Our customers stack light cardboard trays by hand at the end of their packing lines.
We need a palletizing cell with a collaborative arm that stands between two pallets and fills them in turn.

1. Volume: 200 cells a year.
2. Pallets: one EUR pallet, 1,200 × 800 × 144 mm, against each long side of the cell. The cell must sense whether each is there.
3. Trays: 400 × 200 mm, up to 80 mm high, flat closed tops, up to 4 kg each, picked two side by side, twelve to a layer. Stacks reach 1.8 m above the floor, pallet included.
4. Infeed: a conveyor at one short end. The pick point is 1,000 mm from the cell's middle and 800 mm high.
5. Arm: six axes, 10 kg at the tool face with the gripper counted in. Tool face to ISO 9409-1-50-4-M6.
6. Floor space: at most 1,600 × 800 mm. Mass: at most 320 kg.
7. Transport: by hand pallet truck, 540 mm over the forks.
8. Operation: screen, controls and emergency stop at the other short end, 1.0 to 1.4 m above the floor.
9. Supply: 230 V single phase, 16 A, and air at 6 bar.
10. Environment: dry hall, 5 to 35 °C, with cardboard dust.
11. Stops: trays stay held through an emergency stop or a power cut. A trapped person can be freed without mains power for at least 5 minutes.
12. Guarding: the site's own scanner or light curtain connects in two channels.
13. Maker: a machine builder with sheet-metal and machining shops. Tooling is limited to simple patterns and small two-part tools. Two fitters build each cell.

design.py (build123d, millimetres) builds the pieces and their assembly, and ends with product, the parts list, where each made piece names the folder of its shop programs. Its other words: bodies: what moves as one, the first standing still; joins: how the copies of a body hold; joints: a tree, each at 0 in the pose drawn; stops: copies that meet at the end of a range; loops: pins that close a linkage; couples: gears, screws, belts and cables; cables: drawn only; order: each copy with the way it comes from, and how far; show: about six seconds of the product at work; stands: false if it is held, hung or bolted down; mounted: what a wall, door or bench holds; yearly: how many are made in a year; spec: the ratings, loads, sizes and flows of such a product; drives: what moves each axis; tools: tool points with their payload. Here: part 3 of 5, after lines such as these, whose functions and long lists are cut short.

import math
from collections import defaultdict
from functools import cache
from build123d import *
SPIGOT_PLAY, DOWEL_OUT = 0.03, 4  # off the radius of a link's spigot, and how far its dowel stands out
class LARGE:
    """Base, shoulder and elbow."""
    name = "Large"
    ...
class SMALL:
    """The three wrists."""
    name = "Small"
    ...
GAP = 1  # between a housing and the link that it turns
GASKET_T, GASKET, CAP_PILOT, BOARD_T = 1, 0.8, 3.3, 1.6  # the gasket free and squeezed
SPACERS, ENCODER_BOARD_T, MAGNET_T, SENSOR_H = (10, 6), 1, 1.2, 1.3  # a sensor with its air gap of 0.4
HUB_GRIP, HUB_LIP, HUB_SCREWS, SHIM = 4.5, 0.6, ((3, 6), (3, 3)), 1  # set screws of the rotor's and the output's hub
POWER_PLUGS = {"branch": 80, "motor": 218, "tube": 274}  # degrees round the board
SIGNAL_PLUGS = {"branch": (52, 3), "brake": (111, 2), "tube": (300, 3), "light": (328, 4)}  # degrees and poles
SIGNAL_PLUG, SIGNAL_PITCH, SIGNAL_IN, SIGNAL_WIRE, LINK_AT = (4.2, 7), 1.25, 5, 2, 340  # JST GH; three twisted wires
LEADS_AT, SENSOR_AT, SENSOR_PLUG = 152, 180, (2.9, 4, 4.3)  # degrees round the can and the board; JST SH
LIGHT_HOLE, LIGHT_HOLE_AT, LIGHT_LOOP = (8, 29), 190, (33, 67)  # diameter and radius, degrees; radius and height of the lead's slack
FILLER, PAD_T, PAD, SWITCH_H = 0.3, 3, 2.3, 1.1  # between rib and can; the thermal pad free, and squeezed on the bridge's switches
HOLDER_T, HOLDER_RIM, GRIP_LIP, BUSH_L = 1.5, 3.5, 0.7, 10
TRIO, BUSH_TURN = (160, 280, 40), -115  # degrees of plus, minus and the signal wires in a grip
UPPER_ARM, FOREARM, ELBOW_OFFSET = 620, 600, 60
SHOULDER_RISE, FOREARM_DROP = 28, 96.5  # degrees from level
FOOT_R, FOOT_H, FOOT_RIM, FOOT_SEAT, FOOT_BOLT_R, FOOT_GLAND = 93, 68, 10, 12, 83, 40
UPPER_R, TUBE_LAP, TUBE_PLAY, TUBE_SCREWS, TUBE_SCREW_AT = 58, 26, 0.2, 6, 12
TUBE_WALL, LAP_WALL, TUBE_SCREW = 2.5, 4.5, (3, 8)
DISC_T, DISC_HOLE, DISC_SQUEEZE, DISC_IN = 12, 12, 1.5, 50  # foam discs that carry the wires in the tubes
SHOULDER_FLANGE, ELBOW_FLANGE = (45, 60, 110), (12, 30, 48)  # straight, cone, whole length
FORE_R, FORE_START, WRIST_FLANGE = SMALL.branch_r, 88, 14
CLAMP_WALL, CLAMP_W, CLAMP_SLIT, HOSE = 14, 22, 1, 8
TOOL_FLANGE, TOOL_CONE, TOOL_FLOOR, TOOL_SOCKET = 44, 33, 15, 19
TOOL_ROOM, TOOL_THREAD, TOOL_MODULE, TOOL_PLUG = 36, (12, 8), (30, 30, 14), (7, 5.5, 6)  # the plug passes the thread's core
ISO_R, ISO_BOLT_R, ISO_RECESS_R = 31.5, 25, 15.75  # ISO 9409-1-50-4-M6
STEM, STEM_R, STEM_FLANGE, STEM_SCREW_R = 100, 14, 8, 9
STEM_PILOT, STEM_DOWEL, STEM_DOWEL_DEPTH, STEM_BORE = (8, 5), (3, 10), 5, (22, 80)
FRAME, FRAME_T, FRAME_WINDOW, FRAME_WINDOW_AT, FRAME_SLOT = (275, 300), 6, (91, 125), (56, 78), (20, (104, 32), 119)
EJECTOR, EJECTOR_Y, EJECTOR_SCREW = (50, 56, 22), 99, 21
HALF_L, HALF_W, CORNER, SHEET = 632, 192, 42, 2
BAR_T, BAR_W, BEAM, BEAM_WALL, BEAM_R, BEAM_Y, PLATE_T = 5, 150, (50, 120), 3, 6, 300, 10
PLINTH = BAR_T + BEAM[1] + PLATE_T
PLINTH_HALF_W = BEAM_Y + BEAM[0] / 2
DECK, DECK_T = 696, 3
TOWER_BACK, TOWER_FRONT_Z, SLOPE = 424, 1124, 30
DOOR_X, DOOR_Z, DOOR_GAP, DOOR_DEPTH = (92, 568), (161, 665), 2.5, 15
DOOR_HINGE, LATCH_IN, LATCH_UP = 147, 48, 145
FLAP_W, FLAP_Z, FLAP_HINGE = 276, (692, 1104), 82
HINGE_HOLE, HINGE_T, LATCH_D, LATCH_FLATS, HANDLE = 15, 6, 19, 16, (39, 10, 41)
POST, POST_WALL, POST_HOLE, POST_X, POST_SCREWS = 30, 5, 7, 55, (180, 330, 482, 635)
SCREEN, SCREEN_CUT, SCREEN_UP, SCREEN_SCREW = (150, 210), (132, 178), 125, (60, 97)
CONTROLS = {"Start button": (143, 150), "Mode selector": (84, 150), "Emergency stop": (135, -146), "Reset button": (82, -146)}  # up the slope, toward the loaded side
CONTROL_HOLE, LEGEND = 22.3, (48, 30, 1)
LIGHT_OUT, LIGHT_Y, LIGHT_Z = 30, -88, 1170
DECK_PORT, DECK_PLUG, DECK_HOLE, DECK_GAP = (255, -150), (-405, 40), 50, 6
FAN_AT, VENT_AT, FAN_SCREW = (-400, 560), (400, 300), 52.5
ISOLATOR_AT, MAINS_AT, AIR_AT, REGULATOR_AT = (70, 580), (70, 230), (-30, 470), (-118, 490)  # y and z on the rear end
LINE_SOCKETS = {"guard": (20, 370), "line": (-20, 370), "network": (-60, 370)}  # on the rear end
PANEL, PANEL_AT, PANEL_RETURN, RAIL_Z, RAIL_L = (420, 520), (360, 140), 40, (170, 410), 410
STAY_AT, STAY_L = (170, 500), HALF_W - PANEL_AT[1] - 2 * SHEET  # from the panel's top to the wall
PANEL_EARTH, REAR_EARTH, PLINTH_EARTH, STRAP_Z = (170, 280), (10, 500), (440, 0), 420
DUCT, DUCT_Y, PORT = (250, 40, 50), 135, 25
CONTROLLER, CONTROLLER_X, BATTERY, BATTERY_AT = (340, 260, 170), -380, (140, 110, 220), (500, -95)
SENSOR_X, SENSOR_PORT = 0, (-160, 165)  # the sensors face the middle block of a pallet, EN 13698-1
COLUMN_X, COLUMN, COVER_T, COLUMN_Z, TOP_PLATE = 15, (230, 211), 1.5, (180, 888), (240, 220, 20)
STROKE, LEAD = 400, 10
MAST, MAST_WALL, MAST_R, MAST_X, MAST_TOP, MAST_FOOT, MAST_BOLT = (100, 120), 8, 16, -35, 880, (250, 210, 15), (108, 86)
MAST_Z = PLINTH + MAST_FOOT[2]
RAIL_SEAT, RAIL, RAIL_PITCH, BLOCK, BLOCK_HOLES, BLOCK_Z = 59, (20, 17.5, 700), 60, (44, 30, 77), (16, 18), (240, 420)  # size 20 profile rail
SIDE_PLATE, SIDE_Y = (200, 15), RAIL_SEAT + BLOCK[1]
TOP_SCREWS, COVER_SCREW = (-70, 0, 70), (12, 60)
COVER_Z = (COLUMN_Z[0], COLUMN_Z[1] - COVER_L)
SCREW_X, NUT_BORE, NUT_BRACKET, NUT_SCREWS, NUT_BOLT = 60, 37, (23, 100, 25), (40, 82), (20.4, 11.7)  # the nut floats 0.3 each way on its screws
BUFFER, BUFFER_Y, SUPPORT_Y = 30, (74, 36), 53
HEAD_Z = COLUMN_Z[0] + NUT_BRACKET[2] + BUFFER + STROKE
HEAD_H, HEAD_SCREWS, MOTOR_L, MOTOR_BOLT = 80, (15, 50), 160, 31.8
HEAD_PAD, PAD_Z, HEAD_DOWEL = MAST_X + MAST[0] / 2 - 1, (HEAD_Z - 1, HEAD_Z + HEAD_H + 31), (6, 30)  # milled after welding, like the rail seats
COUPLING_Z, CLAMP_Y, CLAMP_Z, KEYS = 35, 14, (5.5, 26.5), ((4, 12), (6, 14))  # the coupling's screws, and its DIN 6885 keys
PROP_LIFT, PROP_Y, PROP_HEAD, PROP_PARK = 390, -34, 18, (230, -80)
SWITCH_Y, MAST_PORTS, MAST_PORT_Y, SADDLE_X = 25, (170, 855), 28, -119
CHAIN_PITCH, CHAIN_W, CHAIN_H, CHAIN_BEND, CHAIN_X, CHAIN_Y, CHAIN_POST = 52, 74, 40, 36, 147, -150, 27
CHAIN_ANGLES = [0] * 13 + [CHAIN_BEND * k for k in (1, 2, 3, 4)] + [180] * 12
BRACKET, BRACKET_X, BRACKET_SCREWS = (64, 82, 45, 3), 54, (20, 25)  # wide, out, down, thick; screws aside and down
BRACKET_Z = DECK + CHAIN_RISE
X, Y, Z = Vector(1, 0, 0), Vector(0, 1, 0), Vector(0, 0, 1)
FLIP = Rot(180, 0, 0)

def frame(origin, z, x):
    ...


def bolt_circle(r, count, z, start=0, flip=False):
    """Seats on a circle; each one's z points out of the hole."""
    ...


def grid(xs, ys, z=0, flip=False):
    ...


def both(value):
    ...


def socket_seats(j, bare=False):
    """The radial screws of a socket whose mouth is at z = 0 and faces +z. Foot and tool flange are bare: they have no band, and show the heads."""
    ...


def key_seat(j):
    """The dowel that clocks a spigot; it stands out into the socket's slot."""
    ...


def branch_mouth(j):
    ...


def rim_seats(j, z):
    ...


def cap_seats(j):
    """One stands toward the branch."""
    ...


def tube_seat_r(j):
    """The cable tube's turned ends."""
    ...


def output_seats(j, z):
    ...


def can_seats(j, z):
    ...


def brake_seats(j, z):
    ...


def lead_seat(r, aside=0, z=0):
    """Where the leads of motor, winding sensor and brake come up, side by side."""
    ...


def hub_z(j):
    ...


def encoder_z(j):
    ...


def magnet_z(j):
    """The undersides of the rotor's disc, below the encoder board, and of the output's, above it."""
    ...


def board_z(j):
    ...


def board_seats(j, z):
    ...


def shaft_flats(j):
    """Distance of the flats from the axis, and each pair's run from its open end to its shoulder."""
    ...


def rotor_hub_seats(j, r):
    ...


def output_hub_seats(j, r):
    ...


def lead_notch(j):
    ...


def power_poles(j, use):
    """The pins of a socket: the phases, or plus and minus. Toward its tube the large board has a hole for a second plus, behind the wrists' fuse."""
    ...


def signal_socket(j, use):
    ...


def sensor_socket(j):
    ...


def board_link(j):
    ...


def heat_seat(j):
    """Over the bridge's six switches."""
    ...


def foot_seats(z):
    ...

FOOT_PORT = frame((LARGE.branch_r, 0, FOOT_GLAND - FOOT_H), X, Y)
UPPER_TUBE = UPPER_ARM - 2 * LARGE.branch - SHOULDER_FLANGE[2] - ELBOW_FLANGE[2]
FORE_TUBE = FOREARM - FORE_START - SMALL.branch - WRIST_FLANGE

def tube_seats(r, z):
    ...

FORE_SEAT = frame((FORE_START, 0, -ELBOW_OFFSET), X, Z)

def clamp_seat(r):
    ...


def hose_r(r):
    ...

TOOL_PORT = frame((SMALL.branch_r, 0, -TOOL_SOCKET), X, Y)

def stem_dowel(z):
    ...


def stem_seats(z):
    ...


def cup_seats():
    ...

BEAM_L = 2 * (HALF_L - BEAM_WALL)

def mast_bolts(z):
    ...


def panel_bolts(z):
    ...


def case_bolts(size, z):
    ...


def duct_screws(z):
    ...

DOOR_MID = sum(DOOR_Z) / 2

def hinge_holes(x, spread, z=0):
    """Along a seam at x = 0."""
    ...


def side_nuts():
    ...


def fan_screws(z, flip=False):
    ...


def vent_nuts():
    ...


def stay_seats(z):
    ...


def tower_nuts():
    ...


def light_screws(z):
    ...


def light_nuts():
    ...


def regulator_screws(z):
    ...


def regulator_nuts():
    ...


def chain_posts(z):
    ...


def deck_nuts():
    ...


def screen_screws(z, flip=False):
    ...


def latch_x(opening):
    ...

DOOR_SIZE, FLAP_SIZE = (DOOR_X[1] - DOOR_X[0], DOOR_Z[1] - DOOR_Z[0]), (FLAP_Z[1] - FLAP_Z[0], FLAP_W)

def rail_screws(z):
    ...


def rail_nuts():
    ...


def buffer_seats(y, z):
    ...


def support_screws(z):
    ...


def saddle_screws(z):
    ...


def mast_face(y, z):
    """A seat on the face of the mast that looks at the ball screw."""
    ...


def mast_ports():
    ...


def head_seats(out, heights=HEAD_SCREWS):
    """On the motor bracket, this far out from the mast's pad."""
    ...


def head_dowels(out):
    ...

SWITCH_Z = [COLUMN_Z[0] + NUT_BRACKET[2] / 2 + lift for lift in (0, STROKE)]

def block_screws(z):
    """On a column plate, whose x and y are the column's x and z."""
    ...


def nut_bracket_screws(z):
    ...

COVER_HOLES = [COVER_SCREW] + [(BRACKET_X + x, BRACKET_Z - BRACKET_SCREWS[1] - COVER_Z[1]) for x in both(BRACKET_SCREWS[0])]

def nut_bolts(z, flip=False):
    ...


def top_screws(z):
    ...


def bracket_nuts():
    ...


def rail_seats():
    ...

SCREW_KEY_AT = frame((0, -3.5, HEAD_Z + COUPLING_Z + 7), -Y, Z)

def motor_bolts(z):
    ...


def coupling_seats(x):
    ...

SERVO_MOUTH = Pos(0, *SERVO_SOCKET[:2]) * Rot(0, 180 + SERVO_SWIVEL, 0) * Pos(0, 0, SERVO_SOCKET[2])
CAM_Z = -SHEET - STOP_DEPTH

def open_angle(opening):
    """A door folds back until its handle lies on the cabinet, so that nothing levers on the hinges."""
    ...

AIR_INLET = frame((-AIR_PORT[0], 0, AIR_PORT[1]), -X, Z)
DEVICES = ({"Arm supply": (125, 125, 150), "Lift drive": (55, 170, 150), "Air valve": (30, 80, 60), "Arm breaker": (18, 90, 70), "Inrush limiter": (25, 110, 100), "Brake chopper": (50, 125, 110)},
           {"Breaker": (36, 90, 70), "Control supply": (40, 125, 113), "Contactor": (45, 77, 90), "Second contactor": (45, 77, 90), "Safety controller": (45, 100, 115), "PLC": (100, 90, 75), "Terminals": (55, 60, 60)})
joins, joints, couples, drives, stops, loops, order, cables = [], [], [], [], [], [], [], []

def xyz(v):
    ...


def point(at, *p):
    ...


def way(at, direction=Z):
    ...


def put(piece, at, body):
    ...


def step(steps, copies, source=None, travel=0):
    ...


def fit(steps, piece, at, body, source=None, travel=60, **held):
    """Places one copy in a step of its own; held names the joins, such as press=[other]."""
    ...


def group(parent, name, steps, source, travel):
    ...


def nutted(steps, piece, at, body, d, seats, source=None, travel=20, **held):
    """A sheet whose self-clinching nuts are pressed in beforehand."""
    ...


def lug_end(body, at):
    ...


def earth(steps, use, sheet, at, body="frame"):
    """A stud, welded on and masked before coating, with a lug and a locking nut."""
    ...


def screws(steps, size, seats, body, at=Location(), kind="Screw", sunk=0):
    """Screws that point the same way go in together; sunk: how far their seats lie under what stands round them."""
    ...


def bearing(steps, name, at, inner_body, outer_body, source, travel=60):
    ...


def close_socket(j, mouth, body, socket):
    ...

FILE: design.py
def key_spigot(steps, j, spigot, mouth, body):
    seat = mouth * key_seat(j)
    fit(steps, f"{j.name} link dowel", seat * Pos(0, 0, DOWEL_OUT - j.key[1]), body, way(seat), 15, press=[spigot])


def joint_cartridge(name, j, at, out, fixed, output):
    """Motor, reducer and brake, which go into the housing as one."""
    n, rotor, z = j.name, name + " rotor", way(at)
    spindle, end, hub_set, steps = [], [], [], []
    shaft = fit(spindle, f"{n} rotor shaft", at, rotor)
    magnets = fit(spindle, f"{n} rotor", at, rotor, z, 80, glue=[shaft])
    front = bearing(spindle, f"Bearing {j.bearing}", at * Pos(0, 0, j.front_bearing), rotor, fixed, -z)
    rear = bearing(spindle, f"Bearing {j.bearing}", at * Pos(0, 0, j.rear_bearing), rotor, fixed, z)
    joins.extend([ring[0], shaft, "press"] for ring in (front, rear))

    can = fit(steps, f"{n} motor can", at, fixed)
    stator = fit(steps, f"{n} stator", at, fixed, -z, glue=[can])
    fit(steps, f"{n} shim", at * Pos(0, 0, j.rear_bearing + j.bearing_size[2]), fixed, -z, 80)
    group(steps, name + " spindle", spindle, -z, 110)
    plate = fit(end, f"{n} bearing plate", at, fixed)
    fit(end, f"{n} motor seal", at * Pos(0, 0, j.spline - 1 + j.motor_seal[2]) * FLIP, fixed, z, 20, press=[plate])
    group(steps, name + " bearing plate", end, -z, 70)
    gear = [put(f"{n} {part}", place, body) for part, place, body in (
        ("reducer case", at, fixed), ("circular spline", at, fixed), ("output ring", out, output), ("flexspline", out, output), ("wave generator", at, rotor))]
    step(steps, gear, -z, 70)
    joins.append([gear[4], shaft, "glue"])  # the flats carry the torque; retaining compound holds it on the shoulder, and yields to a puller
    screws(steps, j.can_screw, can_seats(j, j.spline + 2 * j.plate), fixed, at)
    fit(steps, f"{n} gear seal", out * Pos(0, 0, j.out_ring[1] - j.gear_seal[2]), output, -z, 30, press=[gear[2]])
    fit(steps, f"{n} brake hub", at, rotor, z, 30)
    step(steps, [put(f"{n} brake", at, fixed), put(f"{n} brake disc", at, rotor)], z, 40)
    screws(steps, j.brake_screw, brake_seats(j, j.brake_rear), fixed, at)

    hub = fit(hub_set, f"{n} rotor hub", at, rotor)
    joins.append([bearing(hub_set, f"Bearing {j.tube_bearing}", at * Pos(0, 0, hub_z(j) + HUB_GRIP), output, rotor, -z, 20)[1], hub, "press"])
    fit(hub_set, f"{n} encoder disc", at * Pos(0, 0, magnet_z(j)[0]), rotor, z, 10, glue=[hub])
    group(steps, name + " rotor hub", hub_set, z, 20)
    screws(steps, HUB_SCREWS[0], rotor_hub_seats(j, shaft_flats(j)[0] + HUB_SCREWS[0][1]), rotor, at, "Set screw")
    step(steps, [put(f"Spacer M3x{SPACERS[0]}", at * s, fixed) for s in board_seats(j, j.brake_rear)], z, 20)

    joints.append({"name": rotor, "type": "hinge", "on": fixed, "moves": rotor, "at": xyz(at.position), "axis": xyz(z)})
    ARM[name] = dict(by=[stator, magnets], gear=[gear[4], gear[3]], at=at, j=j, fixed=fixed, output=output)
    return steps


def fitted_poles(name, use):
    """Plus before minus. On the elbow's board alone, the socket toward the tube is turned about, onto the fused hole."""
    poles = power_poles(ARM[name]["j"], use)
    return poles if use == "motor" else poles[:0:-1] if (name, use) == ("elbow", "tube") else poles[:2]

def plug_seat(name, use):
    first, *_, last = [pole.position for pole in fitted_poles(name, use)]
    return frame((first + last) / 2, Z, (last - first).cross(Z))


def grip_kind(name):
    """The elbow's large tube carries the wrists' thin wires."""
    return "Elbow" if name == "elbow" else ARM[name]["j"].name


def joint_boards(steps, name, j, at, out, fixed, output):
    n, z, top = j.name, way(at), at * Pos(0, 0, board_z(j) + BOARD_T)
    encoder, hub_set, drive = [], [], []
    pcb = fit(encoder, f"{n} encoder board", at * Pos(0, 0, encoder_z(j)), fixed)
    fit(encoder, "Board link", at * Pos(0, 0, encoder_z(j) + ENCODER_BOARD_T) * board_link(j), fixed, z, 10, solder=[pcb])
    group(steps, name + " encoder board", encoder, z, 40)
    step(steps, [put(f"Spacer M3x{SPACERS[1]}", at * s, fixed) for s in board_seats(j, encoder_z(j) + ENCODER_BOARD_T)], z, 25)
    hub = fit(hub_set, f"{n} output hub", out, output)
    fit(hub_set, f"{n} encoder disc", out * Pos(0, 0, magnet_z(j)[1] + MAGNET_T) * FLIP, output, -z, 10, glue=[hub])
    group(steps, name + " output hub", hub_set, z, 30)
    screws(steps, HUB_SCREWS[1], output_hub_seats(j, tube_seat_r(j) + HUB_SCREWS[1][1]), output, out, "Set screw")

    pcb = fit(drive, f"{n} drive board", at * Pos(0, 0, board_z(j)), fixed)
    plugs = [put(f"{n} motor plug" if use == "motor" else f"{n} power plug", top * plug_seat(name, use), fixed) for use in POWER_PLUGS] + [put("Sensor plug", top * sensor_socket(j), fixed)]
    plugs += [put(f"Signal plug {poles}P", top * signal_socket(j, use), fixed) for use, (_, poles) in SIGNAL_PLUGS.items() if use != "light" or name == "wrist 3"]
    step(drive, plugs, z, 20)
    joins.extend([plug, pcb, "solder"] for plug in plugs)
    group(steps, name + " board", drive, z, 40)
    step(steps, [put(f"Spacer M3x{j.post}", top * s, fixed) for s in board_seats(j, 0)], z, 25)
    ARM[name]["holder"] = fit(steps, f"{n} wire holder", top * Pos(0, 0, j.post), fixed, z, 30)
    screws(steps, (3, 5), board_seats(j, j.post + HOLDER_T), fixed, top)


def joint_module(name, j, at, mate, fixed, output):
    """Builds one joint aside, open at the rear, and gives its steps. at: the housing; mate: the socket that its output flange enters."""
    n, out, z, tube_set, steps = j.name, mate * Pos(0, 0, j.face), way(at), [], []
    housing = fit(steps, f"{n} housing", at, fixed)
    group(steps, name + " cartridge", joint_cartridge(name, j, at, out, fixed, output), -z, 170)
    screws(steps, j.rim_screw, rim_seats(j, j.rim[0]), fixed, at)
    steps.append({"put": [filler := put(f"{n} gap filler", at, fixed)], "in_place": "poured"})  # injected from the rear; it sets soft, and shears when the cartridge is drawn
    joins.append([filler, housing, "glue"])
    fit(steps, f"{n} shaft seal", at * Pos(0, 0, GAP - j.face), fixed, -z, 20, press=[housing])
    spigot = fit(tube_set, f"{n} output flange", out, output)
    tube = fit(tube_set, f"{n} cable tube", out, output, z, 20, press=[spigot])
    key_spigot(tube_set, j, spigot, mate, output)
    group(steps, name + " output flange", tube_set, -z, 190)
    screws(steps, j.out_screw, output_seats(j, j.web), output, out)
    joint_boards(steps, name, j, at, out, fixed, output)
    ARM[name]["bush"] = out * Pos(0, 0, j.web) * Rot(0, 0, BUSH_TURN)
    fit(steps, f"{grip_kind(name)} tube bush", ARM[name]["bush"], output, -z, 15, press=[tube])  # round the wires, once their plugs are up the tube
    return steps


def close_joint(name):
    """On the arm, when the wires of both neighbours are plugged in."""
    m = ARM[name]
    j, at, body = m["j"], m["at"], m["fixed"]
    n, z, top, lid, steps = j.name, way(at), at * Pos(0, 0, board_z(j) + BOARD_T), at * Pos(0, 0, j.rear + GASKET), []
    order.append({"put": [grip := put(f"{grip_kind(name)} wire grip", top * Pos(0, 0, j.post), body)], "in_place": "opened"})
    joins.append([grip, m["holder"], "press"])
    fit(order, f"{n} gasket", at * Pos(0, 0, j.rear), body, z, 30)
    cap, seat = fit(steps, "Light cap" if name == "wrist 3" else f"{n} cap", lid, body), top * heat_seat(j) * Pos(0, 0, SWITCH_H + PAD)
    heat_block = fit(steps, f"{n} heat block", seat, body, -z, 40, glue=[cap])
    fit(steps, f"{n} thermal pad", seat * FLIP, body, -z, 40, glue=[heat_block])
    if name == "wrist 3":  # the lead's slack lets this cap stand 60 off, while a finger works its plug
        light = [put(piece, at * Pos(0, 0, LIGHT_SEAT), body) for piece in ("Light ring", "Teach button")]
        step(steps, light, z, 20)
        joins.extend([part, cap, "glue"] for part in light)  # the bond seals the hole of the lead
    group(order, name + " cap set", steps, z, 50)
    screws(order, j.cap_screw, cap_seats(j), body, lid, sunk=j.cap - j.cap_seat)


def arm_axis(name, on, moves, axis, span, rated, peak, speed):
    m = ARM[name]
    sense = way(m["at"]).dot(axis) * (1 if moves == m["output"] else -1)
    joints.append({"name": name, "type": "hinge", "on": on, "moves": moves, "at": xyz(m["at"].position), "axis": xyz(axis), "range": span})
    couples.append({"follows": name + " rotor", "drive": name, "ratio": -m["j"].ratio * round(sense), "between": m["gear"], "unit": True})
    drives.append({"joint": name, "by": m["by"], "rated": rated, "peak": peak, "speed": speed, "brake": True})


ARM = {}
COLUMN_AT = Pos(COLUMN_X, 0)
UPPER_WAY, FORE_WAY = [Vector(0, -math.cos(math.radians(a)), math.sin(math.radians(a))) for a in (SHOULDER_RISE, -FOREARM_DROP)]
FOOT_AT = COLUMN_AT * Pos(0, 0, COLUMN_Z[1] + TOP_PLATE[2] + FOOT_H)
J1 = FOOT_AT * Pos(0, 0, LARGE.face)
J2 = frame(J1.position + X * (LARGE.branch + LARGE.face), X, UPPER_WAY)
J3 = frame(J2.position + UPPER_WAY * UPPER_ARM, X, -UPPER_WAY)
ELBOW_AT = frame(J3.position - X * LARGE.face, X, FORE_WAY)
J4 = frame(ELBOW_AT.position - X * ELBOW_OFFSET + FORE_WAY * FOREARM, -X, -FORE_WAY)
J5 = frame(J4.position + X * (SMALL.face + SMALL.branch), Y, -X)
J6 = frame(J5.position - Y * (SMALL.face + SMALL.branch), Z, Y)
TOOL_AT = frame(J6.position - Z * SMALL.face, Z, -X)
LIGHT_SEAT = SMALL.rear + GASKET + SMALL.cap - SMALL.cap_dish
STEM_AT = TOOL_AT * Pos(0, 0, -TOOL_FLANGE)
GRIPPER_AT = Pos(STEM_AT.position - Z * STEM)
CONSOLE_AT = frame((HALF_L, 0, TOWER_FRONT_Z), Z.rotate(Axis.Y, SLOPE), -X.rotate(Axis.Y, SLOPE))
DOOR_SIDE_AT, VENT_SIDE_AT = frame((0, -HALF_W, 0), -Y, X), frame((0, HALF_W, 0), -Y, X)
TOWER_END_AT, TOWER_BACK_AT, REAR_END_AT = frame((HALF_L, 0, 0), -X, -Y), frame((TOWER_BACK, 0, 0), X, Y), frame((-HALF_L, 0, 0), X, Y)
DOORS = {"Right door": (frame((DOOR_X[0] + DOOR_GAP / 2, -HALF_W, DOOR_MID), Y, X), DOOR_SIZE[0], DOOR_HINGE, -LATCH_UP),
         "Left door": (frame((-DOOR_X[0] - DOOR_GAP / 2, -HALF_W, DOOR_MID), Y, -X), DOOR_SIZE[0], DOOR_HINGE, LATCH_UP),
         "Flap": (frame((HALF_L, 0, FLAP_Z[0] + DOOR_GAP / 2), -X, Z), FLAP_SIZE[0], FLAP_HINGE, 0)}
PANEL_FRONT = frame((*PANEL_AT, PLINTH), -Y, X)
OUTSIDE = Rot(0, 180, 0)
AIR_UNIT_AT = REAR_END_AT * Pos(*REGULATOR_AT) * OUTSIDE
TOOL_PLUG_AT = TOOL_AT * frame((0, -TOOL_MODULE[1] / 2, -TOOL_SOCKET), -Y, X)
SERVO_PLUG_AT = COLUMN_AT * Pos(SCREW_X, 0, HEAD_Z + HEAD_H) * SERVO_MOUTH
DEVICE_AT, LUGS, DISCS, CHAIN, EYES = {}, {}, {}, [], []


def lay_plinth():
    """MAG welded, rounded at the cut edges within reach, then coated."""
    steps = []
    plate = fit(steps, "Plinth plate", Pos(0, 0, PLINTH), "frame")
    beams = []
    for piece, y in (("Middle beam", 0), ("Outer beam", -BEAM_Y), ("Outer beam", BEAM_Y)):
        at = frame((-BEAM_L / 2, y, BAR_T + BEAM[1] / 2), X, Y if y >= 0 else -Y)
        beams.append(fit(steps, piece, at, "frame", -Z, 20, weld=[plate]))
        for end in (at * FLIP, at * Pos(0, 0, BEAM_L)):
            fit(steps, "Beam cap", end, "frame", way(end), 20, weld=[beams[-1]])
    for turn in (0, 180):
        fit(steps, "Floor bar", Rot(0, 0, turn), "frame", -Z, 20, weld=beams)
    for x in both(POST_X):
        for side in both(1):
            fit(steps, "Post", Pos(x, side * (HALF_W - SHEET), PLINTH) * Rot(0, 0, 90 + 90 * side) * Pos(-POST / 2, 0), "frame", Z, 20, weld=[plate])
    order.extend(steps)
    lug = Pos(*PLINTH_EARTH, PLINTH) * Rot(0, 0, -90)  # on a face that is masked for coating
    fit(order, "Earth lug", lug, "frame", Z, 15)
    screws(order, (6, 10), [Pos(0, 0, 1)], "frame", lug)
    LUGS["plinth"] = lug_end("frame", lug)
    for side in both(1):
        fit(order, "Port grommet", Pos(SENSOR_PORT[0], side * SENSOR_PORT[1], PLINTH), "frame", Z, 20, press=[plate])
        fit(order, "Pallet sensor", frame((SENSOR_X, side * PLINTH_HALF_W, BAR_T + BEAM[1] / 2), Y * side, X), "frame", -Y * side, 70)
    fit(order, "Service screw", Pos(*PROP_PARK, PLINTH), "frame", Z, 25)


def lay_lift():
    at, axis, weldment, spindle = COLUMN_AT, COLUMN_AT * Pos(SCREW_X, 0), [], []
    foot = fit(weldment, "Mast foot", at * Pos(0, 0, MAST_Z), "frame")
    mast = fit(weldment, "Mast", at, "frame", Z, 20, weld=[foot])
    for port in mast_ports():
        fit(weldment, "Port grommet", at * port, "frame", way(port), 20, press=[mast])
    group(order, "mast", weldment, Z, 600)
    screws(order, (10, 25), mast_bolts(MAST_Z), "frame", at)
    for side in both(1):
        rail = at * Pos(MAST_X, side * RAIL_SEAT) * Rot(0, 0, 90 - 90 * side)
        fit(order, "Rail", rail, "frame", Y * side, 40)
        screws(order, (5, 16), rail_seats(), "frame", rail)
        step(order, [put("Rail block", rail * Pos(0, 0, z), "column") for z in BLOCK_Z], Z, RAIL[2])
    for z in SWITCH_Z:
        fit(order, "Limit switch", at * mast_face(SWITCH_Y, z), "frame", X, 20)
        screws(order, (3, 10), [Pos(7, 0, 6)], "frame", at * mast_face(SWITCH_Y, z), "Countersunk screw")
    fit(order, "Screw support", at * Pos(0, 0, MAST_Z), "frame", Z, 20)
    fit(order, "Cable saddle", at * Pos(0, 0, MAST_Z), "frame", Z, 20)
    screws(order, (5, 10), saddle_screws(MAST_Z + 1.5), "frame", at, "Button screw")
    low = [put("Buffer", at * s, "frame") for s in buffer_seats(BUFFER_Y[0], MAST_Z)]
    step(order, low, Z, 20)

    shaft, nut = put("Ball screw", axis, "ball screw"), put("Ball nut", axis * Pos(0, 0, COLUMN_Z[0]), "column")
    step(spindle, [shaft, nut])
    bracket = fit(spindle, "Nut bracket", at * Pos(0, 0, COLUMN_Z[0]), "column", Z, 520)
    screws(spindle, (6, 25), nut_bolts(COLUMN_Z[0] - 10, flip=True), "column", at)  # tightened when the plates are on and the column is at the top, where the fixed bearing centres the nut
    high = [put("Buffer", at * s, "column") for s in buffer_seats(BUFFER_Y[1], COLUMN_Z[0] + NUT_BRACKET[2])]
    step(spindle, high, Z, 20)
    joins.append([bearing(spindle, "Bearing 6002", axis * Pos(0, 0, MAST_Z + 2), "ball screw", "frame", -Z)[0], shaft, "press"])
    group(order, "ball screw set", spindle, Z, 750)
    head = put("Motor bracket", at * Pos(0, 0, HEAD_Z), "frame")
    thrust = [put(f"Thrust bearing {ring} ring", axis * Pos(0, 0, HEAD_Z + 7), body) for ring, body in (("inner", "ball screw"), ("outer", "frame"))]
    order.append({"put": [head, *thrust], "path": [[0, 0, 29], [1.2, 0, 0], [0, 0, 230]]})  # slides on; the lock nut clamps the inner rings to the shoulder
    for seat in head_dowels(23 - HEAD_DOWEL[1]):
        fit(order, "Bracket dowel", at * Pos(0, 0, HEAD_Z) * seat, "frame", X, 110, press=[mast])
    screws(order, (8, 30), head_seats(23), "frame", at * Pos(0, 0, HEAD_Z))
    fit(order, "Lock nut", axis * Pos(0, 0, HEAD_Z + 25), "ball screw", Z, 70)
    order.append({"put": [key := put("Screw key", axis * SCREW_KEY_AT, "ball screw")], "path": [[0, -6, 0], [0, 0, 60]]})
    joins.append([key, shaft, "press"])
    coupling = fit(order, "Coupling", axis * Pos(0, 0, HEAD_Z + COUPLING_Z), "ball screw", Z, 60, clamp=[shaft])
    motor = [put(piece, axis * Pos(0, 0, HEAD_Z + HEAD_H), body) for piece, body in (("Lift motor", "frame"), ("Lift motor shaft", "ball screw"))]
    step(order, motor, Z, 200)
    joins.append([coupling, motor[1], "clamp"])
    screws(order, (4, 16), coupling_seats(5), "ball screw", axis * Pos(0, 0, HEAD_Z + COUPLING_Z))
    screws(order, (5, 20), motor_bolts(HEAD_Z + HEAD_H + 10), "frame", at)
    fit(order, "Servo plug", SERVO_PLUG_AT, "frame", way(SERVO_PLUG_AT), 20)

    t = SIDE_PLATE[1]
    for piece, side in (("Near plate", -1), ("Far plate", 1)):
        plate = at * frame((0, side * SIDE_Y, 0), Y * side, -X * side)
        fit(order, piece, plate, "column", Y * side, 30)
        for size, seats in (((5, 16), block_screws(t - 5.5)), ((8, 20), nut_bracket_screws(t - 8.5))):
            screws(order, size, [Pos(-side * s.position.X, s.position.Y, s.position.Z) for s in seats], "column", plate)
    screws(order, (6, 16), support_screws(MAST_Z + 5.5), "frame", at, sunk=BUFFER + NUT_BRACKET[2])  # last, when the lowered nut has lined the support up with the rails
    for edge in COVER_Z:
        for end in both(1):
            fit(order, "Column cover", at * frame((end * COLUMN[0] / 2, 0, edge), -X * end, -Y * end), "column", X * end, 130)
            seats = [frame((end * x, side * COLUMN[1] / 2, edge + z), Y * side, X) for side in both(1) for x, z in ([COVER_SCREW] if (edge, end, side) == (COVER_Z[1], 1, -1) else COVER_HOLES)]
            screws(order, (5, 10), seats, "column", at, "Button screw")
    joints.append({"name": "lift", "type": "slide", "on": "frame", "moves": "column", "at": xyz(at.position + Z * BLOCK_Z[0]), "axis": [0, 0, 1], "range": [0, STROKE]})
    joints.append({"name": "ball screw", "type": "hinge", "on": "frame", "moves": "ball screw", "at": xyz(axis.position + Z * HEAD_Z), "axis": [0, 0, 1]})
    couples.append({"follows": "ball screw", "drive": "lift", "ratio": -360 / LEAD, "between": [shaft, nut], "unit": True})
    # 2.4 N m on a lead of 10 at 90 % gives 1350 N; the column, the arm and the load weigh 715 N.
    drives.append({"joint": "lift", "by": motor, "rated": 1350, "peak": 4000, "speed": 250, "brake": True})
    stops.extend([{"joint": "lift", "at": 0, "between": [bracket, low[0]]}, {"joint": "lift", "at": STROKE, "between": [high[0], head]}])


def lay_switchgear():
    for y in both(DUCT_Y):
        fit(order, "Cable duct", Pos(0, y, PLINTH), "frame", Z, 20)
        screws(order, (5, 10), duct_screws(2), "frame", Pos(0, y, PLINTH), "Button screw")
    steps = []
    panel = nutted(steps, "Electrical panel", PANEL_FRONT * OUTSIDE, "frame", 4, rail_nuts())
    earth(steps, "panel", panel, PANEL_FRONT * Pos(*PANEL_EARTH))
    step(steps, [put("Panel stay", PANEL_FRONT * OUTSIDE * s, "frame") for s in stay_seats(SHEET)], Y, 20)
    screws(steps, (5, 10), stay_seats(0), "frame", PANEL_FRONT, "Button screw")
    for z, row, gap in zip(RAIL_Z, DEVICES, (12, 1)):
        rail = fit(steps, "DIN rail", PANEL_FRONT * Pos(0, z), "frame", -Y, 20)
        screws(steps, (4, 6), rail_screws(1), "frame", PANEL_FRONT * Pos(0, z), "Button screw")
        x = 18 - RAIL_L / 2
        for name, (wide, _, _) in row.items():
            DEVICE_AT[name] = PANEL_FRONT * Pos(x + wide / 2, z)
            fit(steps, name, DEVICE_AT[name], "frame", X, RAIL_L, clamp=[rail])  # each clips on from the front, and comes off alone
            x += wide + gap
    group(order, "switchgear", steps, Z, 30)
    screws(order, (6, 12), panel_bolts(PLINTH + SHEET), "frame")
    for piece, size, at in (("Controller", CONTROLLER, Pos(CONTROLLER_X, 0, PLINTH)), ("Battery", BATTERY, Pos(*BATTERY_AT, PLINTH))):
        fit(order, piece, at, "frame", Z, 30)
        screws(order, (5, 12), case_bolts(size, 3), "frame", at)


def from_below(steps, name, *moves):
    """The shell is still open underneath."""
    steps.append({"put": [name], "path": [xyz(move) for move in (*moves, -Z * 1100)]})


def fit_control(steps, piece, at):
    main = piece == "Isolator knob"
    if not main:
        fit(steps, "Legend plate", at, "frame", way(at), 10)
    fit(steps, piece, at * Pos(0, 0, 0 if main else LEGEND[2]), "frame", way(at), 30)
    from_below(steps, put("Isolator" if main else "Contact block", at * Pos(0, 0, -SHEET), "frame"), -way(at) * 24, -Y * (at.position.Y / 2), -Z * 150 + X * 20)


def lay_cabinet():
    """The shell is TIG welded, ground flush, rounded at the cut edges within reach and coated; it is fitted out, and then lowered over the column."""
    steps = []
    near = nutted(steps, "Door side", DOOR_SIDE_AT, "frame", 4, side_nuts())
    end = nutted(steps, "Tower end", TOWER_END_AT, "frame", 4, tower_nuts(), X, weld=[near])
    frames = []
    for name, (at, opening, *_) in DOORS.items():
        kind, stop = "Flap" if name == "Flap" else "Door", at * Pos((opening - DOOR_GAP) / 2, 0, -CAM_Z) * FLIP
        frames.append((kind, stop, fit(steps, kind + " stop", stop, "frame", way(at), 20, weld=[end if name == "Flap" else near])))
    rear = nutted(steps, "Rear end", REAR_END_AT, "frame", 4, regulator_nuts(), -X, weld=[near])
    far = nutted(steps, "Vent side", VENT_SIDE_AT, "frame", 4, vent_nuts(), Y, weld=[end, rear])
    deck = nutted(steps, "Deck", Pos(0, 0, DECK), "frame", 5, deck_nuts(), Z, weld=[near, far, rear])
    back = nutted(steps, "Tower back", TOWER_BACK_AT, "frame", 4, light_nuts(), -X, weld=[near, far, deck])
    fit(steps, "Console", CONSOLE_AT, "frame", Z, 20, weld=[near, far, end, back])
    earth(steps, "shell", rear, REAR_END_AT * Pos(*REAR_EARTH, SHEET))
    for door_name, x in (("Right door", 20), ("Left door", -20)):
        earth(steps, door_name + " strap", near, frame((x, SHEET - HALF_W, STRAP_Z), Y, X))
    earth(steps, "Flap strap", end, frame((HALF_L - SHEET, -40, FLAP_Z[0] - 60), -X, Y))

    for kind, at, stop in frames:
        steps.append({"put": [foam := put(kind + " foam", at, "frame")], "in_place": "opened"})  # a strip, laid in all round
        joins.append([foam, stop, "glue"])
    top = CONSOLE_AT * Pos(0, 0, SHEET)
    for piece, at in CONTROLS.items():
        fit_control(steps, piece, top * Pos(*at))
    screen = [put(piece, top * Pos(SCREEN_UP, 0), "frame") for piece in ("Touchscreen", "Touchscreen glass")]
    step(steps, screen, way(top), 50)
    joins.append([*screen, "glue"])
    screws(steps, (4, 8), screen_screws(0, flip=True), "frame", CONSOLE_AT * Pos(SCREEN_UP, 0), "Button screw")
    light = TOWER_BACK_AT * Pos(LIGHT_Y, LIGHT_Z) * OUTSIDE
    lamp = light * frame((0, 0, LIGHT_OUT), Y, X)
    step(steps, [put("Signal post", light, "frame"), put("Signal lens", lamp, "frame"), put("Signal sounder", lamp, "frame")], -X, 20)
    screws(steps, (4, 10), light_screws(5), "frame", light, "Button screw")
    fit_control(steps, "Isolator knob", REAR_END_AT * Pos(*ISOLATOR_AT) * OUTSIDE)
    for piece, at in (("Gland", MAINS_AT), ("Gland", AIR_AT), *[("Line socket", at) for at in LINE_SOCKETS.values()]):
        fit(steps, piece, REAR_END_AT * Pos(*at) * OUTSIDE, "frame", -X, 20)
        fit(steps, "Gland nut", REAR_END_AT * Pos(*at, SHEET), "frame", X, 20)
    air = []
    fit(air, "Regulator", AIR_UNIT_AT, "frame")
    fit(air, "Shut-off valve", AIR_UNIT_AT * AIR_INLET, "frame", Y, 20)
    group(steps, "air unit", air, -X, 20)
    screws(steps, (4, 8), regulator_screws(3), "frame", AIR_UNIT_AT, "Button screw")
    fit(steps, "Fan", VENT_SIDE_AT * Pos(*FAN_AT, SHEET), "frame", -Y, 20)
    for at, length in ((FAN_AT, 12), (VENT_AT, 8)):
        fit(steps, "Filter", VENT_SIDE_AT * Pos(*at) * FLIP, "frame", Y, 20)
        screws(steps, (4, length), fan_screws(3), "frame", VENT_SIDE_AT * Pos(*at) * FLIP, "Button screw")
    for piece, at in (("Deck grommet", DECK_PORT), ("Deck plug", DECK_PLUG)):
        fit(steps, piece, Pos(*at, DECK), "frame", Z, 20, press=[deck])
    lay_doors(steps)
    group(order, "shell", steps, Z, 780)
    screws(order, (5, 8), [frame((x, side * HALF_W, z), Y * side, X) for side in both(1) for x in both(POST_X) for z in POST_SCREWS], "frame", kind="Button screw")
    screws(order, (5, 10), stay_seats(STAY_L + 2 * SHEET), "frame", PANEL_FRONT * OUTSIDE, "Button screw")
    order.append({"put": [wiper := put("Column wiper", Pos(COLUMN_X, 0, DECK), "frame")], "in_place": "opened"})
    joins.append([wiper, deck, "glue"])


def lay_doors(shell):
    for k, (piece, (at, opening, spread, latch_y)) in enumerate(DOORS.items()):
        body, steps, outer = piece.lower(), [], at * FLIP
        latch, turn = outer * Pos(latch_x(opening), -latch_y), body + " latch"
        flap, full = piece == "Flap", open_angle(opening)
        stop, foam = (f"Flap {part}-1" if flap else f"Door {part}-{k + 1}" for part in ("stop", "foam"))
        sheet = nutted(steps, piece, at, body, 4, hinge_holes(HINGE_HOLE, spread, SHEET))
        stud = point(at, 80 if flap else 45, 0, SHEET)
        earth(steps, piece, sheet, frame(stud, -X, Y) if flap else frame((stud.X, stud.Y, STRAP_Z), Y, X), body)
        step(steps, [put("Latch body", latch, body), put("Latch handle", latch, turn)], way(latch), 30)
        fit(steps, "Latch nut", latch * Pos(0, 0, -SHEET) * FLIP, body, -way(latch), 30)
        hinge = "Friction hinge" if flap else "Hinge"
        pairs = [[put(hinge + " body", outer * Pos(0, y), "frame"), put(hinge + " leaf", outer * Pos(0, y), body)] for y in both(spread)]
        for pair in pairs:
            step(steps, pair, way(outer), 20)
        screws(steps, (4, 10), hinge_holes(HINGE_HOLE, spread, HINGE_T), body, outer, "Countersunk screw")
        group(shell, body + " set", steps, way(outer), 40)
        screws(shell, (4, 10), hinge_holes(-HINGE_HOLE, spread, HINGE_T), "frame", outer, "Countersunk screw")
        from_below(shell, cam := put("Latch cam", latch, turn), -way(latch) * 40)
        from_below(shell, put("Button screw M4x8", latch * Pos(0, 0, CAM_Z - 3) * FLIP, turn), -way(latch) * 40)
        joints.append({"name": body, "type": "hinge", "on": "frame", "moves": body, "at": xyz(point(outer, 0, 0, HINGE_T)), "axis": xyz(way(outer, -Y)),
                       "range": [0, full], "after": {turn: 90} if flap else {turn: 90, "lift": STROKE}, "holds_by": pairs[0] if flap else "hand"})
        joints.append({"name": turn, "type": "hinge", "on": body, "moves": turn, "at": xyz(latch.position), "axis": xyz(way(latch)), "holds_by": [cam, stop]})
        stops.extend([{"joint": body, "at": 0, "between": [sheet, foam]},
                      {"joint": body, "at": full, "between": [f"Latch handle-{k + 1}", ("Left door-1", "Right door-1", "Tower end-1")[k]]}])


def lay_chain():
    """The links snap together, and each bends one way only."""
    fit(order, "Top plate", COLUMN_AT * Pos(0, 0, COLUMN_Z[1]), "column", Z, 20)
    screws(order, (8, 25), top_screws(COLUMN_Z[1] + TOP_PLATE[2] - 9), "column", COLUMN_AT)
    bracket = COLUMN_AT * frame((BRACKET_X, -COLUMN[1] / 2, BRACKET_Z), -Z, X)
    nutted(order, "Chain bracket", bracket, "column", 5, bracket_nuts(), -Y, 30)
    screws(order, (5, 16), [frame((x, BRACKET[3], BRACKET_SCREWS[1]), Y, X) for x in both(BRACKET_SCREWS[0])], "column", bracket)
    pin, rolling, links = Vector(CHAIN_X, CHAIN_Y, DECK + CHAIN_H / 2), range(8, 22), []
    for k, angle in enumerate(CHAIN_ANGLES):
        at = frame(pin, Z.rotate(Axis.Y, angle), -X.rotate(Axis.Y, angle))
        body = f"chain link {k}" if k in rolling else "frame" if k < rolling[0] else "column"
        links.append(put("Chain end" if k in (0, len(CHAIN_ANGLES) - 1) else "Chain link", at, body))
        order.append({"put": links[-1:], "in_place": "opened"})
        if CHAIN and CHAIN[-1][0] == body:
            joins.append([*links[-2:], "linked"])
        bend = angle - CHAIN_ANGLES[k - 1]
        if k in rolling:
            joints.append({"name": body, "type": "hinge", "on": CHAIN[-1][0], "moves": body, "at": xyz(pin), "axis": [0, 1, 0], "range": [-bend, CHAIN_BEND - bend], "limp": True})
        elif k == rolling[-1] + 1:
            loops.append({"between": [CHAIN[-1][0], body], "at": xyz(pin), "axis": [0, 1, 0]})
        CHAIN.append((body, at))
        pin = point(at, CHAIN_PITCH, 0, 0)
    screws(order, (5, 45), chain_posts(CHAIN_H / 2), *CHAIN[0])
    screws(order, (5, 45), [s * FLIP for s in chain_posts(-CHAIN_H / 2)], *CHAIN[-1])


def lay_link(link, r, length, seat, first, last, body, discs):
    """A tube between two end pieces, bonded and screwed; each end is (piece, its place, the joint that its spigot enters)."""
    steps = []
    ends = [fit(steps, *first[:2], body)]
    pipe = fit(steps, link + " tube", seat, body, way(seat), 40, glue=ends)
    DISCS[body] = [seat * Pos(0, 0, DISC_IN + k * (length - 2 * DISC_IN - DISC_T) / (discs - 1)) for k in range(discs)]
    for at in DISCS[body]:
        fit(steps, link + " disc", at, body, way(seat), length, press=[pipe])
    ends.append(fit(steps, *last[:2], body, way(seat), 40, glue=[pipe]))
    screws(steps, TUBE_SCREW, tube_seats(r, TUBE_SCREW_AT) + tube_seats(r, length - TUBE_SCREW_AT), body, seat, "Countersunk screw")
    for end, (_, mouth, j) in zip(ends, (first, last)):
        if j:
            key_spigot(steps, j, end, mouth, body)
    return steps, pipe


def lay_clamps(piece, pipe, r, seat, length, eye, body):
    for z in (TUBE_SCREW_AT, length - TUBE_SCREW_AT):
        at = frame(point(seat, 0, 0, z), way(seat), eye.cross(way(seat)))
        halves = [at, at * Rot(0, 0, 180)]
        for half in halves:
            fit(order, piece, half, body, way(half, Y), 15, clamp=[pipe])
        for half in halves:
            fit(order, "Clamp screw", half * clamp_seat(r), body, way(half, Y), 20)
        EYES.append([(body, point(at, 0, hose_r(r), dz), way(seat)) for dz in both(CLAMP_W / 2 + 2)])

def lay_arm():
    step(order, [put("Foot dowel", COLUMN_AT * s, "column") for s in bolt_circle(FOOT_BOLT_R, 2, COLUMN_Z[1] + TOP_PLATE[2] - 12)], Z, 25)
    joins.extend([f"Foot dowel-{k}", "Top plate-1", "press"] for k in (1, 2))
    fit(order, "Foot", FOOT_AT, "column", Z, 20)
    screws(order, (8, 25), foot_seats(FOOT_SEAT - FOOT_H), "column", FOOT_AT)
    fit(order, "Arm socket", FOOT_AT * FOOT_PORT, "column", X, 20)
    mouths = [at * branch_mouth(j) for at, j in zip((J1, J2, J3, J4, J5, J6), [LARGE] * 3 + [SMALL] * 3)]

    group(order, "base joint", joint_module("base", LARGE, J1, FOOT_AT, "turret", "column"), Z, 30)
    screws(order, LARGE.ring_screw, socket_seats(LARGE, bare=True), "column", FOOT_AT, "Countersunk screw")
    group(order, "shoulder joint", joint_module("shoulder", LARGE, J2, mouths[0], "upper arm", "turret"), X, 30)
    close_socket(LARGE, mouths[0], "turret", "Large housing-1")
    upper_seat = mouths[1] * Pos(0, 0, SHOULDER_FLANGE[2])
    steps, upper = lay_link("Upper arm", UPPER_R, UPPER_TUBE, upper_seat, ("Shoulder flange", mouths[1], LARGE), ("Elbow flange", mouths[2], LARGE), "upper arm", 2)
    group(order, "upper arm link", steps, UPPER_WAY, 30)
    close_socket(LARGE, mouths[1], "upper arm", "Large housing-2")
    group(order, "elbow joint", joint_module("elbow", LARGE, J3, ELBOW_AT, "upper arm", "forearm"), UPPER_WAY, 30)
    close_socket(LARGE, mouths[2], "upper arm", "Large housing-3")
    steps, fore = lay_link("Forearm", FORE_R, FORE_TUBE, ELBOW_AT * FORE_SEAT, ("Elbow casting", ELBOW_AT, None), ("Wrist flange", mouths[3], SMALL), "forearm", 3)
    group(order, "forearm link", steps, -X, 30)
    close_socket(LARGE, ELBOW_AT, "forearm", "Elbow casting-1")
    group(order, "wrist 1 joint", joint_module("wrist 1", SMALL, J4, mouths[4], "forearm", "wrist"), FORE_WAY, 20)
    close_socket(SMALL, mouths[3], "forearm", "Small housing-1")
    group(order, "wrist 2 joint", joint_module("wrist 2", SMALL, J5, mouths[5], "wrist", "hand"), X, 20)
    close_socket(SMALL, mouths[4], "wrist", "Small housing-2")
    group(order, "wrist 3 joint", joint_module("wrist 3", SMALL, J6, TOOL_AT, "hand", "tool"), -Y, 20)
    close_socket(SMALL, mouths[5], "hand", "Small housing-3")
    steps, module_set = [], []
    tool_flange = fit(steps, "Tool flange", TOOL_AT, "tool")
    fit(steps, "Tool socket", TOOL_AT * TOOL_PORT, "tool", -X, 20)  # lead first; the lead turns freely, and then reaches the module outside the flange
    module = fit(module_set, "Tool module", TOOL_AT * Pos(0, 0, TOOL_FLOOR - TOOL_FLANGE), "tool", glue=[tool_flange])
    fit(module_set, "Tool plug", TOOL_PLUG_AT, "tool", way(TOOL_PLUG_AT), 10, solder=[module])
    group(steps, "tool module set", module_set, Z, 40)
    group(order, "tool flange set", steps, -Z, 20)
    screws(order, (SMALL.ring_screw[0], 12), socket_seats(SMALL, bare=True), "tool", TOOL_AT, "Countersunk screw")
    for name in ARM:
        close_joint(name)
    lay_clamps("Upper arm clamp", upper, UPPER_R, upper_seat, UPPER_TUBE, (UPPER_WAY.cross(X) - X).normalized(), "upper arm")
    lay_clamps("Forearm clamp", fore, FORE_R, ELBOW_AT * FORE_SEAT, FORE_TUBE, FORE_WAY.cross(X), "forearm")

    # Large: the motor gives 3.6 N m x 120 x 80 % = 345 N m at 33 A, and 445 at 42 A; the reducer takes 280 as the mean of a cycle and 459 at peak, and sets the rating.
    #   At 0.11 N m/A the motor makes 32 V line peak at 120 degrees a second and 40 V at the elbow's 150, which leaves the 48 V room to drive the current.
    #   The shoulder holds 279 N m with 10 kg on the flange at full stretch, and 160 on the empty way back. The base's rollers bear that moment, and are rated 580.
    #   A brake holds 5 N m x 120 = 600 N m, 2.1 times that load, and slips at 690 with the gear's friction, under the 892 that the gear takes for a moment.
    #   Alone it stops the stretched, loaded arm in 13 degrees from full speed downward, and in 40 mm from 1 m/s.
    #   The rib takes the motor's heat to the skin at 0.2 K/W, beside 0.4 through the gear; pad and block take the bridge's to the cap at 3.5 K/W.
    # Small: 0.5 N m x 100 x 78 % gives 39 N m; a brake slips at 64. The controller limits the elbow's torque.
    # The ranges are the arm's own; with the outside hose on, the base and the last wrist are set to half a turn.
    bent = FOREARM_DROP + SHOULDER_RISE
    arm_axis("base", "column", "turret", Z, [-360, 360], 280, 445, 120)
    arm_axis("shoulder", "turret", "upper arm", X, [SHOULDER_RISE - 450, SHOULDER_RISE + 270], 280, 445, 120)
    arm_axis("elbow", "upper arm", "forearm", X, [-160 - bent, 160 - bent], 220, 330, 150)
    arm_axis("wrist 1", "forearm", "wrist", X, [-360, 360], 39, 70, 180)
    arm_axis("wrist 2", "wrist", "hand", Y, [-360, 360], 39, 70, 180)
    arm_axis("wrist 3", "hand", "tool", Z, [-360, 360], 39, 70, 180)


def lay_gripper():
    fit(order, "Tool dowel", STEM_AT * Pos(ISO_BOLT_R, 0, -7), "tool", -Z, 20, press=["Tool flange-1"])
    fit(order, "Stem", STEM_AT, "tool", -Z, 20)
    screws(order, (6, 16), bolt_circle(ISO_BOLT_R, 4, -STEM_FLANGE, 45, flip=True), "tool", STEM_AT)
    steps = []
    plate = fit(steps, "Gripper plate", GRIPPER_AT, "tool")
    fit(steps, "Stem dowel", STEM_AT * stem_dowel(STEM_DOWEL[1] - FRAME_T - STEM), "tool", Z, 20, press=[plate])  # flush with the underside
    for seat in cup_seats():
        at = GRIPPER_AT * seat
        holder = fit(steps, "Cup holder", at, "tool", -Z, 40)
        fit(steps, "Holder nut", at, "tool", Z, 30)
        fit(steps, "Cup", at, "tool", -Z, 20, press=[holder])  # stretched over the barb
        fit(steps, "Hose elbow", at * Pos(0, 0, 18) * Rot(0, 0, 180 if seat.position.X > 0 else 0), "tool", Z, 20)
    for y in both(EJECTOR_Y):
        fit(steps, "Ejector", GRIPPER_AT * Pos(0, y), "tool", Z, 20)
        screws(steps, (4, 30), grid([0], both(EJECTOR_SCREW), EJECTOR[2]), "tool", GRIPPER_AT * Pos(0, y))
    group(order, "gripper", steps, -Z, 30)
    screws(order, (5, 16), stem_seats(-FRAME_T), "tool", GRIPPER_AT)


for lay in (lay_plinth, lay_lift, lay_switchgear, lay_cabinet, lay_chain, lay_arm, lay_gripper):
    lay()


# ---------------------------------------------------------------- cables and hoses
def run(body, d, *corners):
    """Points and headings along straight runs, joined by bends of three diameters' radius or a little more."""
    p = [Vector(c) for c in corners]
    path = [(body, p[0], (p[1] - p[0]).normalized())]
    for a, b, c in zip(p, p[1:], p[2:]):
        u, v = (b - a).normalized(), (c - b).normalized()
        reach = 3.1 * d * math.tan(math.radians(u.get_angle(v)) / 2)
        path += [(body, b - u * reach, u), (body, b + v * reach, v)]
    path.append((body, p[-1], (p[-1] - p[-2]).normalized()))
    return [node for before, node in zip([None] + path, path) if not before or (node[1] - before[1]).dot(node[2]) > 1]


def back(path):
    return [(body, p, -heading) for body, p, heading in path[::-1]]


def cable(d, path, finish="black rubber"):
    cables.append({"d": d, "finish": finish, "through": [[body, xyz(p), xyz(heading.normalized())] for body, p, heading in path]})


def spun(vector, axis, angle):
    return vector.rotate(Axis((0, 0, 0), axis), angle)


def strands(d, path, *finishes):
    """Single wires side by side."""
    sides = [Plane(origin=(0, 0, 0), z_dir=path[0][2]).x_dir * 0.55 * d / math.sin(math.pi / len(finishes))]
    for (_, _, a), (_, _, b) in zip(path, path[1:]):
        sides.append(spun(sides[-1], a.cross(b), a.get_angle(b)) if a.cross(b).length > 0.01 else sides[-1])
    for k, finish in enumerate(finishes):
        cable(d, [(body, p + spun(side, heading, 360 * k / len(finishes)), heading) for (body, p, heading), side in zip(path, sides)], finish)


def wire(d, *corners, finish="dark grey plastic"):
    cable(d, run("frame", d, *corners), finish)


def polar(at, r, angle, z):
    return point(at * Rot(0, 0, angle), r, 0, z)


def over_board(m, plug, high, d, to, straight=None):
    """From a plug, over the board, and down to a point level with the board's underside. It bends above the wire holder, unless straight gives another height."""
    j, up = m["j"], way(m["at"])
    start, top = point(m["at"] * plug, 0, 0, board_z(j) + BOARD_T + high), (straight or j.post + HOLDER_T) + 3.1 * d
    return [start, start + up * (top - high), to + up * (BOARD_T + top), to]


def bus_plug(name, use, core):
    """Place and height of the end of a core: plus, minus or the signal wires."""
    j = ARM[name]["j"]
    return (fitted_poles(name, use)[core], j.plug[1]) if core < 2 else (signal_socket(j, use), SIGNAL_PLUG[1])


def in_grip(name, core, at):
    """From the middle of a wire grip or a tube bush to a core."""
    return polar(at, ARM[name]["j"].spread, TRIO[(1, 0, 2)[core] if name == "elbow" else core], 0) - at.position


def in_branch(name, core, sense):
    """From a branch's axis to a core, so that the three reach their plugs without crossing."""
    m = ARM[name]
    return spun(way(m["at"]) * m["j"].spread, way(m["at"], -X), 45 + sense * (-90, 150, 30)[core])


def by_tube(name, core, d):
    m = ARM[name]
    j, at, bush, down = m["j"], m["at"], m["bush"], -way(m["at"])
    first, last, grip = in_grip(name, core, at), in_grip(name, core, bush), board_z(j) + BOARD_T + j.post - GRIP_LIP
    arch = run(m["fixed"], d, *over_board(m, *bus_plug(name, "tube", core), d, point(at, 0, 0, board_z(j)) + first))
    middle = spun(first, down, round(way(at, X).get_signed_angle(way(bush, X), down)) / 2)
    return arch[:-1] + [(m["fixed"], point(at, 0, 0, grip) + first, down), (m["fixed"], at.position + middle, down)] + [(m["output"], point(bush, 0, 0, z) + last, down) for z in (BUSH_L, -1)]


def by_branch(name, core, d, aside):
    m = ARM[name]
    j, at = m["j"], m["at"]
    y, z = aside.dot(way(at, Y)), aside.dot(way(at))
    return run(m["fixed"], d, *over_board(m, *bus_plug(name, "branch", core), d, point(at, j.cable_r + z, y, board_z(j))), point(at, j.cable_r + z, y, z), point(at, j.branch - j.socket + 2, y, z))


def by_discs(body, first, last):
    """Through a link's foam discs; first and last lead from the link's axis to the core at its two ends."""
    discs, along = DISCS[body], way(DISCS[body][0])
    twist = first.get_signed_angle(last, along) / (len(discs) + 1)
    return [(body, point(at, 0, 0, DISC_T / 2) + spun(first, along, twist * k), along) for k, at in enumerate(discs, 1)]


def wire_bus():
    """Fine-stranded wires, which twist between the two grips of each tube, with 2 of slack. The signal plug goes through a tube first, and the power plug after it."""
    for core, finish in enumerate(("red plastic", "black plastic", "yellow plastic")):
        big, small = (LARGE.wire, SMALL.wire) if core < 2 else (SIGNAL_WIRE, SIGNAL_WIRE)
        leaving = {name: in_grip(name, core, m["bush"]) for name, m in ARM.items()}
        for first, last, d in (("shoulder", "base", big), ("wrist 1", "wrist 2", small), ("wrist 2", "wrist 3", small)):
            cable(d, by_tube(first, core, d) + back(by_branch(last, core, d, leaving[first])), finish)
        x, y, _ = leaving["base"]
        out = [point(FOOT_AT, *p) for p in ((x, y, -3), (x, y, FOOT_GLAND - FOOT_H + x), (LARGE.branch_r - 12, y, FOOT_GLAND - FOOT_H + x))]
        cable(big, by_tube("base", core, big) + run("column", big, *out)[1:], finish)
        first, last = in_branch("shoulder", core, 1), in_branch("elbow", core, -1)
        cable(big, by_branch("shoulder", core, big, first) + by_discs("upper arm", first, last) + back(by_branch("elbow", core, big, last)), finish)
        x, y = (leaving["elbow"].dot(way(ELBOW_AT, axis)) for axis in (X, Y))
        bend = run("forearm", 12, *[point(ELBOW_AT, *p) for p in ((x, y, -10), (x, y, x - ELBOW_OFFSET), (FORE_START + TUBE_LAP, y, x - ELBOW_OFFSET))])
        first, last = way(ELBOW_AT, (0, y, x)), in_branch("wrist 1", core, -1)
        cable(small, by_tube("elbow", core, small) + bend[1:] + by_discs("forearm", first, last) + back(by_branch("wrist 1", core, small, last)), finish)
        x, y = (leaving["wrist 3"].dot(way(TOOL_AT, axis)) for axis in (X, Y))
        lane, side = (4, -4, 0)[core], TOOL_MODULE[1] / 2
        slack = [point(TOOL_AT, *p) for p in ((x, y, -2), (x, y, -11), (lane, side + 14, -11), (lane, side + 14, -24), (lane, side, -24))]  # lets the flange hang clear while the bush goes in
        cable(small, by_tube("wrist 3", core, small) + run("tool", small, *slack)[1:], finish)
    inside = TOOL_ROOM - 5.5
    cable(3, [("tool", point(TOOL_AT * TOOL_PORT, 0, 0, -TOOL_THREAD[1]), way(TOOL_AT, -X)), ("tool", point(TOOL_AT, 26, -10, -TOOL_SOCKET), way(TOOL_AT, -Y)),
              ("tool", point(TOOL_AT, 9.5, -inside, -TOOL_SOCKET), way(TOOL_AT, -X)), ("tool", point(TOOL_PLUG_AT, 0, 0, TOOL_PLUG[2]), -way(TOOL_PLUG_AT))])


def wire_joints():
    for m in ARM.values():
        j, at, body, up = m["j"], m["at"], m["fixed"], way(m["at"])
        notch, edge = lambda aside: point(at * lead_seat(j.board_r - 2, aside), 0, 0, board_z(j)), lead_notch(j) / 2 - 2

        def from_stator(aside):
            return [(body, (at * lead_seat(j.lead_r, aside, z)).position, -up) for z in (j.can_rear, j.stack[1] + j.turns)]

        for k, (pole, finish) in enumerate(zip(power_poles(j, "motor"), ("red plastic", "white plastic", "black plastic"))):
            aside = (1 - k) * j.lead_pitch
            cable(j.motor_lead, run(body, j.motor_lead, *over_board(m, pole, j.plug[1], j.motor_lead, notch(aside))) + from_stator(aside), finish)
        strands(0.8, run(body, 1.2, *over_board(m, sensor_socket(j), SENSOR_PLUG[2], 1.2, notch(edge), SENSOR_PLUG[2])) + from_stator(edge), "white plastic", "white plastic")
        out = [(at * lead_seat(r, -edge, j.brake_rear - 4)).position for r in (j.board_r - 2, j.lining_r + 3)]
        strands(1, run(body, 2, *over_board(m, signal_socket(j, "brake"), SIGNAL_PLUG[1], 2, notch(-edge), SIGNAL_PLUG[1])[:3], *out), "blue plastic", "black plastic")
    (r, z), start = LIGHT_LOOP, SIGNAL_PLUGS["light"][0]
    slack = [("hand", polar(J6, r, angle, z), way(J6 * Rot(0, 0, angle), -Y)) for angle in (start - 16, (start + LIGHT_HOLE_AT) / 2, LIGHT_HOLE_AT + 12)]
    ends = [("hand", p, Z) for p in (point(J6 * signal_socket(SMALL, "light"), 0, 0, board_z(SMALL) + BOARD_T + SIGNAL_PLUG[1]), polar(J6, LIGHT_HOLE[1] + 1, LIGHT_HOLE_AT, LIGHT_SEAT))]
    strands(1, [ends[0], *slack, ends[1]], "red plastic", "black plastic", "yellow plastic", "white plastic")


def terminal(name, side, aside=0, out=30):
    """On a device's upper (1) or lower (-1) face."""
    return point(DEVICE_AT[name], aside, side * {**DEVICES[0], **DEVICES[1]}[name][1] / 2, out)


def level(p, z):
    return Vector(p.X, p.Y, z)


def jumper(d, a, b, z, finish="dark grey plastic"):
    wire(d, a, level(a, z), level(b, z), b, finish=finish)


def floor_run(d, start, y, z, end):
    """Past the column, and up into a device."""
    wire(d, *start, (start[-1][0], y, z), (end.X, y, z), level(end, z), end)


def by_duct(x, y, z, top, end):
    """Down from a height at x, through the far duct at y and z, up beside the panel, and into a device from above."""
    return (x, y, top), (x, y, z), (DUCT[0] / 2 + 18, y, z), (DUCT[0] / 2 + 18, y, top + 15), level(end, top + 15), end


def to_upper_rail(y, z, top, end):
    """Out of a duct at y and z, up in front of the lower devices, and into an upper one from below."""
    return (170, y, z), (200, -30, z), (end.X, -30, z), (end.X, -30, top), level(end, top), end


def earth_wire(path, lug):
    body, end, out = LUGS[lug]
    cable(3, run("frame", 3, *path, end + out * 22, end), "#9ab82a plastic")


def wire_earth():
    """From the earth terminal at the inlet to every metal part; the doors' straps hang in a loop."""
    wall, (y, z) = SHEET - HALF_L, ISOLATOR_AT
    earth_wire([(wall + 30, y - 18, z), (wall + 30, REAR_EARTH[0], z)], "shell")
    wire(3, (wall + 38, y, z + 15), (wall + 38, y, 618), *by_duct(-165, 121, 174, 618, terminal("Terminals", 1, 22, 15)), finish="#9ab82a plastic")
    for lug, out, low in (("panel", 15, 480), ("plinth", 42, PLINTH + 30)):
        start = terminal("Terminals", -1, 22, out)
        earth_wire([start, level(start, low)], lug)
    for name, (at, *_) in DOORS.items():
        (body, a, down), (_, b, _) = LUGS[name], LUGS[name + " strap"]
        inward, low = way(at) * 40, min(a.Z, b.Z) - 80
        path = run("frame", 3, a, a + down * 20, a + down * 40 + inward, level(a + inward, low), level(b + inward, low), b + down * 25, b)
        cable(3, [(body, *node[1:]) for node in path[:3]] + path[3:], "#9ab82a plastic")
